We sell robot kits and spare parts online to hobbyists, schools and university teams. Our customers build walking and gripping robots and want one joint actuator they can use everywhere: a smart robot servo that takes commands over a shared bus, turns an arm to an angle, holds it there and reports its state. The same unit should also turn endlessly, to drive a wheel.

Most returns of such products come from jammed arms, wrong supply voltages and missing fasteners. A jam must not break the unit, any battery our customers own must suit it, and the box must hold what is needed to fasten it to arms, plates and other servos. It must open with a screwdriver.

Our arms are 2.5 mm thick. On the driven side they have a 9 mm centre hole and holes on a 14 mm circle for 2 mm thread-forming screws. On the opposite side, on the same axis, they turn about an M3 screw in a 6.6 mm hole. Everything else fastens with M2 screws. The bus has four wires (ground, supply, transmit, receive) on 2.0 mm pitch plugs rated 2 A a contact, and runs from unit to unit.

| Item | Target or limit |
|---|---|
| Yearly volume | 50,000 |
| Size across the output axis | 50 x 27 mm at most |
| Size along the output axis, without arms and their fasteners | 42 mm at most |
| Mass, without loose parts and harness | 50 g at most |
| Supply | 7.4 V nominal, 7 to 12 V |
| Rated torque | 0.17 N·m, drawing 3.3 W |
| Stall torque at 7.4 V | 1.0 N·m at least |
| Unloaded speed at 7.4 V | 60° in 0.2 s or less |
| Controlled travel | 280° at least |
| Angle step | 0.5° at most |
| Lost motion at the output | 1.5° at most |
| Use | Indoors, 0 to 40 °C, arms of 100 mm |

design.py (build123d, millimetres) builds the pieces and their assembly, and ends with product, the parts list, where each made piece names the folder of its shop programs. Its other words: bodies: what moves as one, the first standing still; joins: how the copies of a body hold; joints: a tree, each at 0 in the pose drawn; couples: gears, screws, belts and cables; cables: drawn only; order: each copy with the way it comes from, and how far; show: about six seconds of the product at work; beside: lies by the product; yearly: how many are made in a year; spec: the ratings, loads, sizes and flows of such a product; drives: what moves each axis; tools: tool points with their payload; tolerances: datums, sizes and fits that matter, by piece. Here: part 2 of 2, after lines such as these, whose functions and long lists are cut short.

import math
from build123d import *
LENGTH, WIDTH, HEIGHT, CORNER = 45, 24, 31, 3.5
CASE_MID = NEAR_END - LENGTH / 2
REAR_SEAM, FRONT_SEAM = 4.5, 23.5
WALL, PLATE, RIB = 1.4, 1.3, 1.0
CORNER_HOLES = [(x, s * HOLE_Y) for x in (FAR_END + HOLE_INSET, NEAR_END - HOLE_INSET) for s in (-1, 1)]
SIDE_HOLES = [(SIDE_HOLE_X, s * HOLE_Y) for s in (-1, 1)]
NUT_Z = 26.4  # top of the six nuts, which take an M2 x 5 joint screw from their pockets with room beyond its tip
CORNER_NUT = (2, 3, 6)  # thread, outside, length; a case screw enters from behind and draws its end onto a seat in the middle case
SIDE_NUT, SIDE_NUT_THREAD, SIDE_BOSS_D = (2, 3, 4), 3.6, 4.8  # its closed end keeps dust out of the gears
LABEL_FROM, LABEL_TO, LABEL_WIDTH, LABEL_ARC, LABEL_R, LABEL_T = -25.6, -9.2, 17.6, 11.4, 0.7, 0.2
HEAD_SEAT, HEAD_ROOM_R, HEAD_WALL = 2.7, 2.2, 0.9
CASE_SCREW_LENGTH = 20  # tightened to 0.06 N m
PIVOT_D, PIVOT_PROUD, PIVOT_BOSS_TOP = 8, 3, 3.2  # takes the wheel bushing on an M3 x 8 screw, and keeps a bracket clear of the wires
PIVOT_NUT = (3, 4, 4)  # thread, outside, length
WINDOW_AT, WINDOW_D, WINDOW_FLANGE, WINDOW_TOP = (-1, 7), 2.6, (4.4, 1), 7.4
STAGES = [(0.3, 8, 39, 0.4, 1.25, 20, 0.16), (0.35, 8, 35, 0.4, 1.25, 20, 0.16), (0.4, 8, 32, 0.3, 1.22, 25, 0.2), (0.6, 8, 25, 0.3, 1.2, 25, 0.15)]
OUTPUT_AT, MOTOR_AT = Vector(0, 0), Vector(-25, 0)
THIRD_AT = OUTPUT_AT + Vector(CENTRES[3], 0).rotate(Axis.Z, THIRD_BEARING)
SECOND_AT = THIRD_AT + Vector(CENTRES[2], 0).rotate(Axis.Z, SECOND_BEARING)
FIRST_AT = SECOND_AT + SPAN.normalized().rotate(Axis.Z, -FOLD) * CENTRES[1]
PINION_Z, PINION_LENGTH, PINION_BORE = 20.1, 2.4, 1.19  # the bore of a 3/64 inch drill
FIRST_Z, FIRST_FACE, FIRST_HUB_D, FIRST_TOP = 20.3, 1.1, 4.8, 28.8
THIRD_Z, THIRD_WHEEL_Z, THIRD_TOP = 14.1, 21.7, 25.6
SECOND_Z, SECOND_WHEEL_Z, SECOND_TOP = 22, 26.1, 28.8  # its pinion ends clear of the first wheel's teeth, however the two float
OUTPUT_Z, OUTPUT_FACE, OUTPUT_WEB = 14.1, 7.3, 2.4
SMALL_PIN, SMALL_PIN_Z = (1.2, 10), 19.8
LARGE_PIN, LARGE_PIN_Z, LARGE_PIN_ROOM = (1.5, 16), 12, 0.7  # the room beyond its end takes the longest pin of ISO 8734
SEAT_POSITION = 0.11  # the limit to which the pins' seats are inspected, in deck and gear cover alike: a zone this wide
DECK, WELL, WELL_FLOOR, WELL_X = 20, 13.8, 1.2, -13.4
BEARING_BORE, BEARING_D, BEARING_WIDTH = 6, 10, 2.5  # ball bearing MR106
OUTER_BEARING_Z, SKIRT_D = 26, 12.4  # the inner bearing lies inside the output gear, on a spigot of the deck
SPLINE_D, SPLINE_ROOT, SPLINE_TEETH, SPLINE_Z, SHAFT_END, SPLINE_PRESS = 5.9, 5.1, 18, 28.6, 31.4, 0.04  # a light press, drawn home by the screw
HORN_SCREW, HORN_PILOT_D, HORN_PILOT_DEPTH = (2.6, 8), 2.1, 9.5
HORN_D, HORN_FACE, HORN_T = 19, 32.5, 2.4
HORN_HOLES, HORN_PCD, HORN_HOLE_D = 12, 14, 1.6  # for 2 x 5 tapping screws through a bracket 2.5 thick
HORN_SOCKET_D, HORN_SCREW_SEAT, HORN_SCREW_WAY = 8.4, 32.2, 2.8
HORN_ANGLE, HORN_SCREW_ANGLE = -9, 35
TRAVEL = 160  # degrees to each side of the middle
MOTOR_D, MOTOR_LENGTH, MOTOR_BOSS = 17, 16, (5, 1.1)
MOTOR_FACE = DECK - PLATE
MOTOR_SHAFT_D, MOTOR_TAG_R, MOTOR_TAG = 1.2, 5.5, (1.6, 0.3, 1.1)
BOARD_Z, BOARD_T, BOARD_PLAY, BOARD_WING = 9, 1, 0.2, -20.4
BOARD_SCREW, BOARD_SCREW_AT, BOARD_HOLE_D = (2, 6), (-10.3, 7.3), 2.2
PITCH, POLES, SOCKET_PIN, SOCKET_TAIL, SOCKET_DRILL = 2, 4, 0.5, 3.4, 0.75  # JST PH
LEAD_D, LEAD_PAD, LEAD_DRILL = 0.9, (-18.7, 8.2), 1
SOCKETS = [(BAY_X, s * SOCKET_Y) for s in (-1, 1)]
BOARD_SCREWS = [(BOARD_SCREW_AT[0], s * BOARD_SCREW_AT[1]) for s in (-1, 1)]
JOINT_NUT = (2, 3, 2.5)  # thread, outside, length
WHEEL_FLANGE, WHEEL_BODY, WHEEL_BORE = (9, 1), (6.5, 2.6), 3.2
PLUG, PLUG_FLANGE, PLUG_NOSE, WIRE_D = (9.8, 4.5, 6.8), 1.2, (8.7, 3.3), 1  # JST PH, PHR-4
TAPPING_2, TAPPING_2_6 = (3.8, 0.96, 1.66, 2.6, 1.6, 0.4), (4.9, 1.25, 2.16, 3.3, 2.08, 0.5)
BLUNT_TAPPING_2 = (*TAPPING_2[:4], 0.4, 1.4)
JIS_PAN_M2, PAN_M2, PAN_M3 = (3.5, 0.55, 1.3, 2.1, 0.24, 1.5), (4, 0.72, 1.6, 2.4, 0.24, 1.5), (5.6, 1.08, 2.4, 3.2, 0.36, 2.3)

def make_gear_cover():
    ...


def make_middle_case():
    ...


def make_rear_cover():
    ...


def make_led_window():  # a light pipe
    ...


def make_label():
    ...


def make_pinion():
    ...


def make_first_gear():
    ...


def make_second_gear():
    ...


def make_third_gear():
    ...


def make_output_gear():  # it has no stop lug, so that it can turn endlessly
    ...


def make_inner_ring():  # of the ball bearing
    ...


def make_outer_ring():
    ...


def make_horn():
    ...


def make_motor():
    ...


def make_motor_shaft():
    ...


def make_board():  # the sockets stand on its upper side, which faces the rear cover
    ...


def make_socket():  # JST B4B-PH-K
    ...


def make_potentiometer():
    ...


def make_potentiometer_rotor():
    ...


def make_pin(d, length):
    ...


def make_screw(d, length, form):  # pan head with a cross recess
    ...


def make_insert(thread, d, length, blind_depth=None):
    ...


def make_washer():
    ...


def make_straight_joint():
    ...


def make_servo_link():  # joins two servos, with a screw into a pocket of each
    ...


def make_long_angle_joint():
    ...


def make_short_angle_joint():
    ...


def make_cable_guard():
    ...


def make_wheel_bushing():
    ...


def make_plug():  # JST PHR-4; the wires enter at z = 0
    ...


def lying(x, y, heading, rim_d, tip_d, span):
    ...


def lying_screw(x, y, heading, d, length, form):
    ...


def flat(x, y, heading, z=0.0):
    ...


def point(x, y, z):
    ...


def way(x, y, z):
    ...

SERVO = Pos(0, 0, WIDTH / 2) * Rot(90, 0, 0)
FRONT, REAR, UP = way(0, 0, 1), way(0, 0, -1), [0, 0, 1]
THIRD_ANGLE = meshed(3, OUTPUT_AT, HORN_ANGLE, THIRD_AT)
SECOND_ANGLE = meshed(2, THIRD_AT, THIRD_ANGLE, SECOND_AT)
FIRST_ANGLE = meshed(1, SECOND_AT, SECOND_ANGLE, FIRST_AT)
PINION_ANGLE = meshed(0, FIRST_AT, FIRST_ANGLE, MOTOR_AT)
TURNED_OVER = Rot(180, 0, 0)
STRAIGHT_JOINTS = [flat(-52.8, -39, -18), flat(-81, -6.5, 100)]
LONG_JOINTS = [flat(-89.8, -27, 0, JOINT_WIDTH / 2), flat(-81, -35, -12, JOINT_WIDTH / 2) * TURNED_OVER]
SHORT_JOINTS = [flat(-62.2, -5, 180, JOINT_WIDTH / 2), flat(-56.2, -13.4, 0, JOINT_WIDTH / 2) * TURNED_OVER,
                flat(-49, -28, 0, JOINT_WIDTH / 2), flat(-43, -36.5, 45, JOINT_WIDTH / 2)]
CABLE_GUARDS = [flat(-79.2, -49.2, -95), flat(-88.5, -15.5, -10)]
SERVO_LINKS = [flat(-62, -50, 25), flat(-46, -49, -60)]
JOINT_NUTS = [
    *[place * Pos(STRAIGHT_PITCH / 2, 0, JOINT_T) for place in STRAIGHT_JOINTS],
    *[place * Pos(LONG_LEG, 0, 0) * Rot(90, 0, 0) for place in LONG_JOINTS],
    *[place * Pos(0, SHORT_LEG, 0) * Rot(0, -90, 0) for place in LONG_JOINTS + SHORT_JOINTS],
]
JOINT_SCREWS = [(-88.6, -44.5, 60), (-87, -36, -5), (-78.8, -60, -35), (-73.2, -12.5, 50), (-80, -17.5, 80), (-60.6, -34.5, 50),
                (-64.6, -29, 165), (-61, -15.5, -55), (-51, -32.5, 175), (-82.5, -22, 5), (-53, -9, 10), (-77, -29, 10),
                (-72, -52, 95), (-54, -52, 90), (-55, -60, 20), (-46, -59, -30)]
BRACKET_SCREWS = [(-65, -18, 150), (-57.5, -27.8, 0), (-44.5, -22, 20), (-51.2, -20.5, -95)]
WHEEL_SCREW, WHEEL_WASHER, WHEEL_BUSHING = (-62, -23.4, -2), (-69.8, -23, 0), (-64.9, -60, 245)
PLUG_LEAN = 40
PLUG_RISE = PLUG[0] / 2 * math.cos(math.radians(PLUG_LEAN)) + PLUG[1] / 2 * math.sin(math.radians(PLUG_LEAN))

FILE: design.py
PLUGS = [flat(37.6, -2.6, 0, PLUG_RISE) * Rot(-PLUG_LEAN, 0, 0) * Rot(0, -90, 0), flat(37, -31, 0, PLUG[1] / 2) * Rot(90, 0, 0) * Rot(0, 0, 180)]
COILS = [
    [(47, -1.9, 5.3), (58.5, -21.7, 6.9), (37, -43.6, 4.3), (15.5, -20.3, 4.6), (28, 7, 6.8), (41.3, 3, 1.9), (44, -14, 1.7)],
    [(47, -3.3, 4), (57.5, -24, 3.4), (37, -44.2, 1.5), (18, -21.5, 5.2), (29, 8.6, 5.5), (43.3, 4.2, 2.1), (46, -14, 1)],
    [(47, -4.3, 2.8), (59.8, -26, 1.6), (37, -48, 0.6), (17, -24, 2.4), (28, 6.8, 4.5), (43.8, 4.6, 0.9), (48, -14, 1.4)],
    [(47, -5.8, 2.3), (56.4, -25, 1.6), (36, -46.7, 0.7), (18.4, -22, 3.6), (29, 6.7, 2.8), (45, 6.4, 0.8), (50, -14, 1.1)],
]


def harness_wire(pole):
    """One of the four wires, round the coil from its place in one plug to the same place in the other."""
    across = ((POLES - 1) / 2 - pole) * PITCH
    ends = [plug * Pos(across, 0, PLUG_FLANGE) for plug in PLUGS]
    points = [ends[0].position, *map(Vector, COILS[pole]), ends[1].position]
    ways = [-ends[0].z_axis.direction, *((after - before).normalized() for before, after in zip(points, points[2:])), ends[1].z_axis.direction]
    return {"d": WIRE_D, "finish": "black rubber", "through": [["case", list(p), list(w)] for p, w in zip(points, ways)]}


def motor_lead(side, colour):
    """From a tag of the motor, round the can's rim, into its hole in the board."""
    tag, pad = Vector(MOTOR_AT.X + MOTOR_TAG[0] / 2, side * MOTOR_TAG_R), Vector(LEAD_PAD[0], side * LEAD_PAD[1])
    run, low, bend = (pad - tag).normalized(), MOTOR_FACE - MOTOR_LENGTH - 0.7, 3.1 * LEAD_D
    turn = pad - run * bend
    return {"d": LEAD_D, "finish": colour, "through": [
        ["case", point(tag.X, tag.Y, low), way(*run)], ["case", point(turn.X, turn.Y, low), way(*run)],
        ["case", point(pad.X, pad.Y, low + bend), FRONT], ["case", point(pad.X, pad.Y, BOARD_Z + BOARD_T / 2), FRONT]]}


def on_axis(at, z, angle=0.0):
    return SERVO * Pos(at.X, at.Y, z) * Rot(0, 0, angle)


if __name__ == "__main__":
    inner_ring, outer_ring, small_pin, socket, plug = make_inner_ring(), make_outer_ring(), make_pin(*SMALL_PIN), make_socket(), make_plug()
    case_screw, joint_screw, bracket_screw = make_screw(2, CASE_SCREW_LENGTH, PAN_M2), make_screw(2, 5, JIS_PAN_M2), make_screw(2, 5, BLUNT_TAPPING_2)
    board_screw, side_nut = make_screw(*BOARD_SCREW, TAPPING_2), make_insert(*SIDE_NUT, SIDE_NUT_THREAD)
    straight_joint, long_joint, short_joint = make_straight_joint(), make_long_angle_joint(), make_short_angle_joint()
    guard, joint_nut, corner_nut = make_cable_guard(), make_insert(*JOINT_NUT), make_insert(*CORNER_NUT)
    servo_link = make_servo_link()
    assembly = Compound(children=[
        SERVO * make_middle_case(),  # Middle case-1
        SERVO * make_gear_cover(),  # Gear cover-1
        SERVO * make_rear_cover(),  # Rear cover-1
        *[SERVO * Pos(x, y, HEAD_SEAT) * TURNED_OVER * case_screw for x, y in CORNER_HOLES],  # Case screw
        *[SERVO * Pos(x, y, NUT_Z) * corner_nut for x, y in CORNER_HOLES],  # Corner nut
        *[SERVO * Pos(x, y, NUT_Z) * side_nut for x, y in SIDE_HOLES],  # Side nut
        SERVO * Pos(0, 0, HEIGHT - LABEL_T) * make_label(),  # Label-1
        SERVO * Pos(*WINDOW_AT, 0) * make_led_window(),  # LED window-1
        SERVO * Pos(0, 0, -PIVOT_PROUD) * TURNED_OVER * make_insert(*PIVOT_NUT),  # Pivot nut-1
        on_axis(MOTOR_AT, MOTOR_FACE) * make_motor(),  # Motor-1
        on_axis(MOTOR_AT, MOTOR_FACE) * make_motor_shaft(),  # Motor shaft-1
        on_axis(MOTOR_AT, PINION_Z, PINION_ANGLE) * make_pinion(),  # Pinion-1
        *[on_axis(at, SMALL_PIN_Z) * small_pin for at in (FIRST_AT, SECOND_AT)],  # Small gear pin
        on_axis(THIRD_AT, LARGE_PIN_Z) * make_pin(*LARGE_PIN),  # Large gear pin-1
        on_axis(FIRST_AT, FIRST_Z, FIRST_ANGLE) * make_first_gear(),  # First gear-1
        on_axis(SECOND_AT, SECOND_Z, SECOND_ANGLE) * make_second_gear(),  # Second gear-1
        on_axis(THIRD_AT, THIRD_Z, THIRD_ANGLE) * make_third_gear(),  # Third gear-1
        on_axis(OUTPUT_AT, OUTPUT_Z, HORN_ANGLE) * make_output_gear(),  # Output gear-1
        *[on_axis(OUTPUT_AT, z) * inner_ring for z in (OUTPUT_Z, OUTER_BEARING_Z)],  # Bearing inner ring
        *[on_axis(OUTPUT_AT, z) * outer_ring for z in (OUTPUT_Z, OUTER_BEARING_Z)],  # Bearing outer ring
        on_axis(OUTPUT_AT, SPLINE_Z, HORN_ANGLE) * make_horn(),  # Horn-1
        on_axis(OUTPUT_AT, HORN_SCREW_SEAT, HORN_SCREW_ANGLE) * make_screw(*HORN_SCREW, TAPPING_2_6),  # Horn screw-1
        SERVO * Pos(0, 0, BOARD_Z + BOARD_T) * TURNED_OVER * make_board(),  # Control board-1
        *[SERVO * Pos(x, y, BOARD_Z) * TURNED_OVER * board_screw for x, y in BOARD_SCREWS],  # Board screw
        *[SERVO * Pos(x, y, BOARD_Z) * TURNED_OVER * socket for x, y in SOCKETS],  # Bus socket
        on_axis(OUTPUT_AT, BOARD_Z + BOARD_T) * make_potentiometer(),  # Potentiometer-1
        on_axis(OUTPUT_AT, BOARD_Z + BOARD_T, HORN_ANGLE) * make_potentiometer_rotor(),  # Potentiometer rotor-1
        *[place * straight_joint for place in STRAIGHT_JOINTS],  # Straight joint
        *[place * long_joint for place in LONG_JOINTS],  # Long angle joint
        *[place * short_joint for place in SHORT_JOINTS],  # Short angle joint
        *[place * joint_nut for place in JOINT_NUTS],  # Joint nut
        *[place * guard for place in CABLE_GUARDS],  # Cable guard
        *[place * servo_link for place in SERVO_LINKS],  # Servo link
        *[lying_screw(*at, 2, 5, JIS_PAN_M2) * joint_screw for at in JOINT_SCREWS],  # Joint screw
        *[lying_screw(*at, 2, 5, BLUNT_TAPPING_2) * bracket_screw for at in BRACKET_SCREWS],  # Bracket screw
        lying_screw(*WHEEL_SCREW, 3, 8, PAN_M3) * make_screw(3, 8, PAN_M3),  # Wheel screw-1
        flat(*WHEEL_WASHER) * make_washer(),  # Wheel washer-1
        lying(*WHEEL_BUSHING, WHEEL_FLANGE[0], *WHEEL_BODY) * make_wheel_bushing(),  # Wheel bushing-1
        *[place * plug for place in PLUGS],  # Harness plug
    ])


def copies(name, count):
    return [f"{name}-{k + 1}" for k in range(count)]


def hinge(name, at, z):
    return {"name": name, "type": "hinge", "on": "case", "moves": name, "at": point(at.X, at.Y, z), "axis": FRONT}


def mesh(stage, follows, drive, pinion, wheel):
    return {"follows": follows, "drive": drive, "ratio": -STAGES[stage][2] / STAGES[stage][1], "between": [pinion, wheel]}


def pin_seats(small_z, large_z):
    """The three pins' seats in one moulding, measured from the front seam, the large pin and the first gear's pin."""
    large, first, second = ([at.X, at.Y, z] for at, z in ((THIRD_AT, large_z), (FIRST_AT, small_z), (SECOND_AT, small_z)))
    return {"datums": [[CASE_MID, (WIDTH - WALL) / 2, FRONT_SEAM], large, first],
            "features": [{"at": at, "position": SEAT_POSITION} for at in (large, first, second)]}


BLACK, WHITE = "#202023 plastic", "#eeeef0 plastic"
MOTOR = "DC motor 17 x 16, iron core, carbon brushes, knurled shaft, 7.4 V, 3.4 ohm, 16400 rpm, 5.5 mN m at 1.8 A"
BALL_BEARING = f"ball bearing MR106, {BEARING_BORE} x {BEARING_D} x {BEARING_WIDTH}"
POTENTIOMETER = "endless rotary potentiometer 11 mm, 10 kOhm, 333 degree track, hollow rotor with a 4 mm D-hole"
NUT_HOLDERS = copies("Straight joint", 2) + 2 * copies("Long angle joint", 2) + copies("Short angle joint", 4)
LOOSE = [*copies("Cable guard", 2), *copies("Servo link", 2), *copies("Joint screw", len(JOINT_SCREWS)), *copies("Bracket screw", len(BRACKET_SCREWS)),
         "Wheel screw-1", "Wheel washer-1", "Wheel bushing-1"]
COVER_NUTS = copies("Corner nut", 4) + copies("Side nut", 2)
JOINTS = list(dict.fromkeys(NUT_HOLDERS))

product = {
    "name": "Smart serial bus servo with its kit",
    "yearly": 50000,
    "pieces": {
        "Middle case": {"folder": "middle_case", "material": "PA6-GF30", "finish": BLACK},
        "Gear cover": {"folder": "gear_cover", "material": "PA6-GF30", "finish": BLACK},
        "Rear cover": {"folder": "rear_cover", "material": "PA6-GF30", "finish": BLACK},
        "Label": {"folder": "label", "material": "PET", "finish": "#d5d6d8 plastic"},
        "LED window": {"folder": "led_window", "material": "PC", "finish": "clear"},
        "Pinion": {"folder": "pinion", "material": "brass C360", "finish": "brass"},
        "First gear": {"folder": "first_gear", "material": "PEEK", "finish": "#b9a78a plastic"},
        "Second gear": {"folder": "second_gear", "material": "PPS-GF40", "finish": "#4a4a4e plastic"},
        "Third gear": {"folder": "third_gear", "material": "PPS-GF40", "finish": "#c9b995 plastic"},
        "Output gear": {"folder": "output_gear", "material": "PPS-GF40", "finish": "#4a4a4e plastic"},
        "Horn": {"folder": "horn", "material": "acetal (POM)", "finish": WHITE},
        "Control board": {"folder": "control_board", "material": "FR4", "finish": "green plastic"},
        "Straight joint": {"folder": "straight_joint", "material": "PA6-GF30", "finish": BLACK},
        "Long angle joint": {"folder": "long_angle_joint", "material": "PA6-GF30", "finish": BLACK},
        "Short angle joint": {"folder": "short_angle_joint", "material": "PA6-GF30", "finish": BLACK},
        "Cable guard": {"folder": "cable_guard", "material": "PA6", "finish": BLACK},
        "Servo link": {"folder": "servo_link", "material": "PA6-GF30", "finish": BLACK},
        "Wheel bushing": {"folder": "wheel_bushing", "material": "acetal (POM)", "finish": WHITE},
        "Motor": {"bought": MOTOR, "material": "steel", "finish": "zinc steel", "grams": 17.8},
        "Motor shaft": {"bought": MOTOR, "material": "steel", "finish": "steel", "grams": 0.18},
        "Potentiometer": {"bought": POTENTIOMETER, "material": "PBT-GF30", "finish": "black plastic", "grams": 0.32},
        "Potentiometer rotor": {"bought": POTENTIOMETER, "material": "PBT-GF30", "finish": WHITE, "grams": 0.05},
        "Bearing inner ring": {"bought": BALL_BEARING, "material": "steel", "finish": "steel", "grams": 0.18},
        "Bearing outer ring": {"bought": BALL_BEARING, "material": "steel", "finish": "steel", "grams": 0.38},
        "Bus socket": {"bought": "JST B4B-PH-K socket, 4 poles, 2 mm pitch, 2 A", "material": "PA6", "finish": WHITE, "grams": 0.25},
        "Harness plug": {"bought": "JST PHR-4 plug with crimp contacts, 2 A", "material": "PA6", "finish": WHITE, "grams": 0.3},
        "Small gear pin": {"bought": "hardened and ground steel dowel pin 1.2 x 10, length within 0.05", "material": "steel", "finish": "steel", "grams": 0.09},
        "Large gear pin": {"bought": "ISO 8734 hardened and ground steel dowel pin 1.5 x 16", "material": "steel", "finish": "steel", "grams": 0.22},
        "Case screw": {"bought": f"ISO7045 M2x{CASE_SCREW_LENGTH}", "finish": "blackened steel"},  # with a locking patch on its thread
        "Corner nut": {"bought": "INSERT M2x6", "finish": "blackened steel"},  # black nickel on brass
        "Side nut": {"bought": "closed-end brass heat-set insert M2 x 4", "material": "brass", "finish": "blackened steel", "grams": 0.14,  # black nickel
                     "threads": [{"male": False, "d": 2, "pitch": 0.4, "from": [0, 0, 0], "to": [0, 0, -SIDE_NUT_THREAD]}]},
        "Board screw": {"bought": "TAPPING 2x6"},
        "Horn screw": {"bought": "TAPPING 2.6x8", "finish": "nickel"},
        "Pivot nut": {"bought": "INSERT M3x4"},
        "Joint nut": {"bought": "INSERT M2x2.5"},
        "Joint screw": {"bought": "JIS B 1111 pan head screw M2 x 5", "material": "steel", "finish": "nickel", "grams": 0.18,
                        "threads": [{"male": True, "d": 2, "pitch": 0.4, "from": [0, 0, 0], "to": [0, 0, -5]}]},
        "Bracket screw": {"bought": "pan head thread-forming screw for plastics 2 x 5, blunt end", "material": "steel", "finish": "nickel", "grams": 0.2,
                          "threads": [{"male": True, "d": 2, "pitch": -0.64, "from": [0, 0, 0], "to": [0, 0, -5]}]},
        "Wheel screw": {"bought": "ISO7045 M3x8", "finish": "nickel"},
        "Wheel washer": {"bought": "ISO7089 M3"},
    },
    "tolerances": {"Middle case": pin_seats(FIRST_Z, WELL - WELL_FLOOR), "Gear cover": pin_seats(SMALL_PIN_Z + SMALL_PIN[1], LARGE_PIN_Z + LARGE_PIN[1])},
    "bodies": {
        "case": ["Middle case-1"],
        "output": ["Output gear-1", "Horn-1", "Horn screw-1", "Potentiometer rotor-1", "Bearing outer ring-1", "Bearing inner ring-2"],
        "third gear": ["Third gear-1"],
        "second gear": ["Second gear-1"],
        "first gear": ["First gear-1"],
        "rotor": ["Motor shaft-1", "Pinion-1"],
    },
    "joins": [
        ["Motor-1", "Middle case-1", "glue"],
        ["Pinion-1", "Motor shaft-1", "press"],
        *[[pin, "Middle case-1", "press"] for pin in ("Small gear pin-1", "Small gear pin-2", "Large gear pin-1")],
        ["Bearing inner ring-1", "Middle case-1", "press"],
        ["Bearing outer ring-1", "Output gear-1", "press"],
        ["Bearing inner ring-2", "Output gear-1", "press"],
        ["Bearing outer ring-2", "Gear cover-1", "press"],
        ["Horn-1", "Output gear-1", "press"],
        ["Potentiometer rotor-1", "Output gear-1", "press"],
        *[[part, "Control board-1", "solder"] for part in ("Bus socket-1", "Bus socket-2", "Potentiometer-1")],
        ["LED window-1", "Rear cover-1", "press"],
        ["Label-1", "Gear cover-1", "glue"],
        # The nuts are pressed in hot: their knurls, 0.2 over the holes, melt into the nylon and are not drawn
        ["Pivot nut-1", "Rear cover-1", "press"],
        *[[nut, "Gear cover-1", "press"] for nut in COVER_NUTS],
        *[[nut, joint, "press"] for nut, joint in zip(copies("Joint nut", len(JOINT_NUTS)), NUT_HOLDERS)],
    ],
    "joints": [
        # The controller's 320 degrees lie evenly about the middle of the potentiometer's track, from which the horn stands turned by HORN_ANGLE.
        # In wheel mode the output has no range: nothing stops it, and it turns endlessly both ways
        {**hinge("output", OUTPUT_AT, OUTER_BEARING_Z), "range": [-TRAVEL - HORN_ANGLE, TRAVEL - HORN_ANGLE]},
        hinge("third gear", THIRD_AT, THIRD_WHEEL_Z),
        hinge("second gear", SECOND_AT, SECOND_WHEEL_Z),
        hinge("first gear", FIRST_AT, SECOND_Z),
        hinge("rotor", MOTOR_AT, MOTOR_FACE),
    ],
    "couples": [
        mesh(3, "third gear", "output", "Third gear-1", "Output gear-1"),
        mesh(2, "second gear", "third gear", "Second gear-1", "Third gear-1"),
        mesh(1, "first gear", "second gear", "First gear-1", "Second gear-1"),
        mesh(0, "rotor", "first gear", "Pinion-1", "First gear-1"),
    ],
    "drives": [{"joint": "output", "by": ["Motor-1", "Motor shaft-1"], "rated": 0.17, "peak": 1.05, "speed": 361, "brake": False}],
    # The rated 1.7 kgf cm, hung in a hole of the horn
    "tools": [{"on": "Horn-1", "at": point(*Vector(HORN_PCD / 2, 0, HORN_FACE).rotate(Axis.Z, HORN_ANGLE)), "payload_kg": 2.4}],
    # Rails: VBUS, 7 to 12 V (7.4 V, 0.45 A rated, 1.6 A stalled), from the harness into either bus socket, J1 or J2, and on through the other;
    #   VM, the same behind the 2 A fuse F1, for the motor driver U3 and the regulator U2;
    #   +5V, 30 mA, from U2, for the controller U1 with its 16 MHz resonator, the potentiometer, the thermistor and the LEDs.
    # Motor: H-bridge U3, good for 3.7 A, through the red and the black lead; tracks, sockets and wires bear 2 A.
    #   U3 holds the current to 1.6 A by itself, has its own dead time and short-circuit and heat cut-outs, and reports the current to U1.
    #   The firmware must cut off an overload by that current, and at 85 degrees C by the thermistor beside the can; it is not written here
    # Angle: the potentiometer's three legs, to an analogue input of U1. Supply voltage: a divider on the board.
    # Serial link: harness wires 3 (transmit, driven both ways while this servo answers, else released and pulled up) and 4 (receive), pin to pin.
    # It has no brake, fan or stop button: a stop cuts the bus supply outside.
    "cables": [motor_lead(-1, "black rubber"), motor_lead(1, "red rubber"), *[harness_wire(pole) for pole in range(POLES)]],
    "order": [
        {"put": ["Middle case-1"]},
        {"group": "motor", "steps": [{"put": ["Motor-1", "Motor shaft-1"]}, {"put": ["Pinion-1"], "from": FRONT, "travel": 5}]},
        {"put": ["@motor"], "from": REAR, "travel": 25},
        {"put": ["Small gear pin-1", "Small gear pin-2", "Large gear pin-1"], "from": FRONT, "travel": 15},
        {"group": "output gear", "steps": [{"put": ["Output gear-1"]}, {"put": ["Bearing inner ring-1", "Bearing outer ring-1"], "from": REAR, "travel": 8}]},
        {"put": ["@output gear"], "from": FRONT, "travel": 24},
        {"put": ["First gear-1"], "from": FRONT, "travel": 15},
        {"put": ["Third gear-1"], "from": FRONT, "travel": 18},
        {"put": ["Second gear-1"], "from": FRONT, "travel": 12},  # the train is greased next; grease is not drawn
        {"group": "gear cover", "steps": [
            {"put": ["Gear cover-1"]},
            {"put": COVER_NUTS, "from": REAR, "travel": 8},
            {"put": ["Bearing inner ring-2", "Bearing outer ring-2"], "from": REAR, "travel": 9}]},
        {"put": ["@gear cover"], "from": FRONT, "travel": 15},
        # The two motor leads are soldered into the board on the bench, with the sockets; they have no step of their own
        {"group": "board", "steps": [
            {"put": ["Control board-1"]},
            {"put": copies("Bus socket", 2), "from": REAR, "travel": 6},
            {"put": ["Potentiometer-1", "Potentiometer rotor-1"], "from": FRONT, "travel": 6}]},
        {"put": ["@board"], "from": REAR, "travel": 22},
        # The key centres the potentiometer before the screws fix the board. Then the leads are soldered to the motor's tags, which stand clear of the open case
        {"put": copies("Board screw", 2), "from": REAR, "travel": 14},
        {"group": "rear cover", "steps": [
            {"put": ["Rear cover-1"]},
            {"put": ["Pivot nut-1"], "from": REAR, "travel": 6},
            {"put": ["LED window-1"], "from": FRONT, "travel": 10}]},
        {"put": ["@rear cover"], "from": REAR, "travel": 12},
        {"put": copies("Case screw", 4), "from": REAR, "travel": 28},
        {"put": ["Horn-1"], "from": FRONT, "travel": 6},
        {"put": ["Horn screw-1"], "from": FRONT, "travel": 12},
        {"put": ["Label-1"], "from": FRONT, "travel": 6},
        *[step for joint in JOINTS for step in (
            {"group": joint, "steps": [{"put": [joint]}, *[
                {"put": [f"Joint nut-{k + 1}"], "from": list(JOINT_NUTS[k].z_axis.direction), "travel": 4} for k, holder in enumerate(NUT_HOLDERS) if holder == joint]]},
            {"put": [f"@{joint}"], "from": UP, "travel": 30})],
        {"put": LOOSE + copies("Harness plug", 2), "from": UP, "travel": 30},
    ],
    "beside": JOINTS + copies("Joint nut", len(JOINT_NUTS)) + LOOSE + copies("Harness plug", 2),
    "show": [
        {"move": {"output": TRAVEL - HORN_ANGLE}, "seconds": 1.2},
        {"move": {"output": -TRAVEL - HORN_ANGLE}, "seconds": 2},
        {"move": {"output": -60}, "seconds": 0.7},
        {"move": {"output": 60}, "seconds": 0.9},
        {"light": True, "seconds": 0.5},
        {"move": {"output": 0}, "seconds": 0.7},
    ],
    "spec": {"grams": 45, "volts": 7.4, "watts": 3.3, "loads": [{"joint": "output", "newton_metres": 0.17}],
             "mates": [["Horn-1", f"PCD {HORN_PCD}"], ["Pivot nut-1", "M3"], ["Corner nut-1", "M2"], ["Side nut-1", "M2"]]},
}
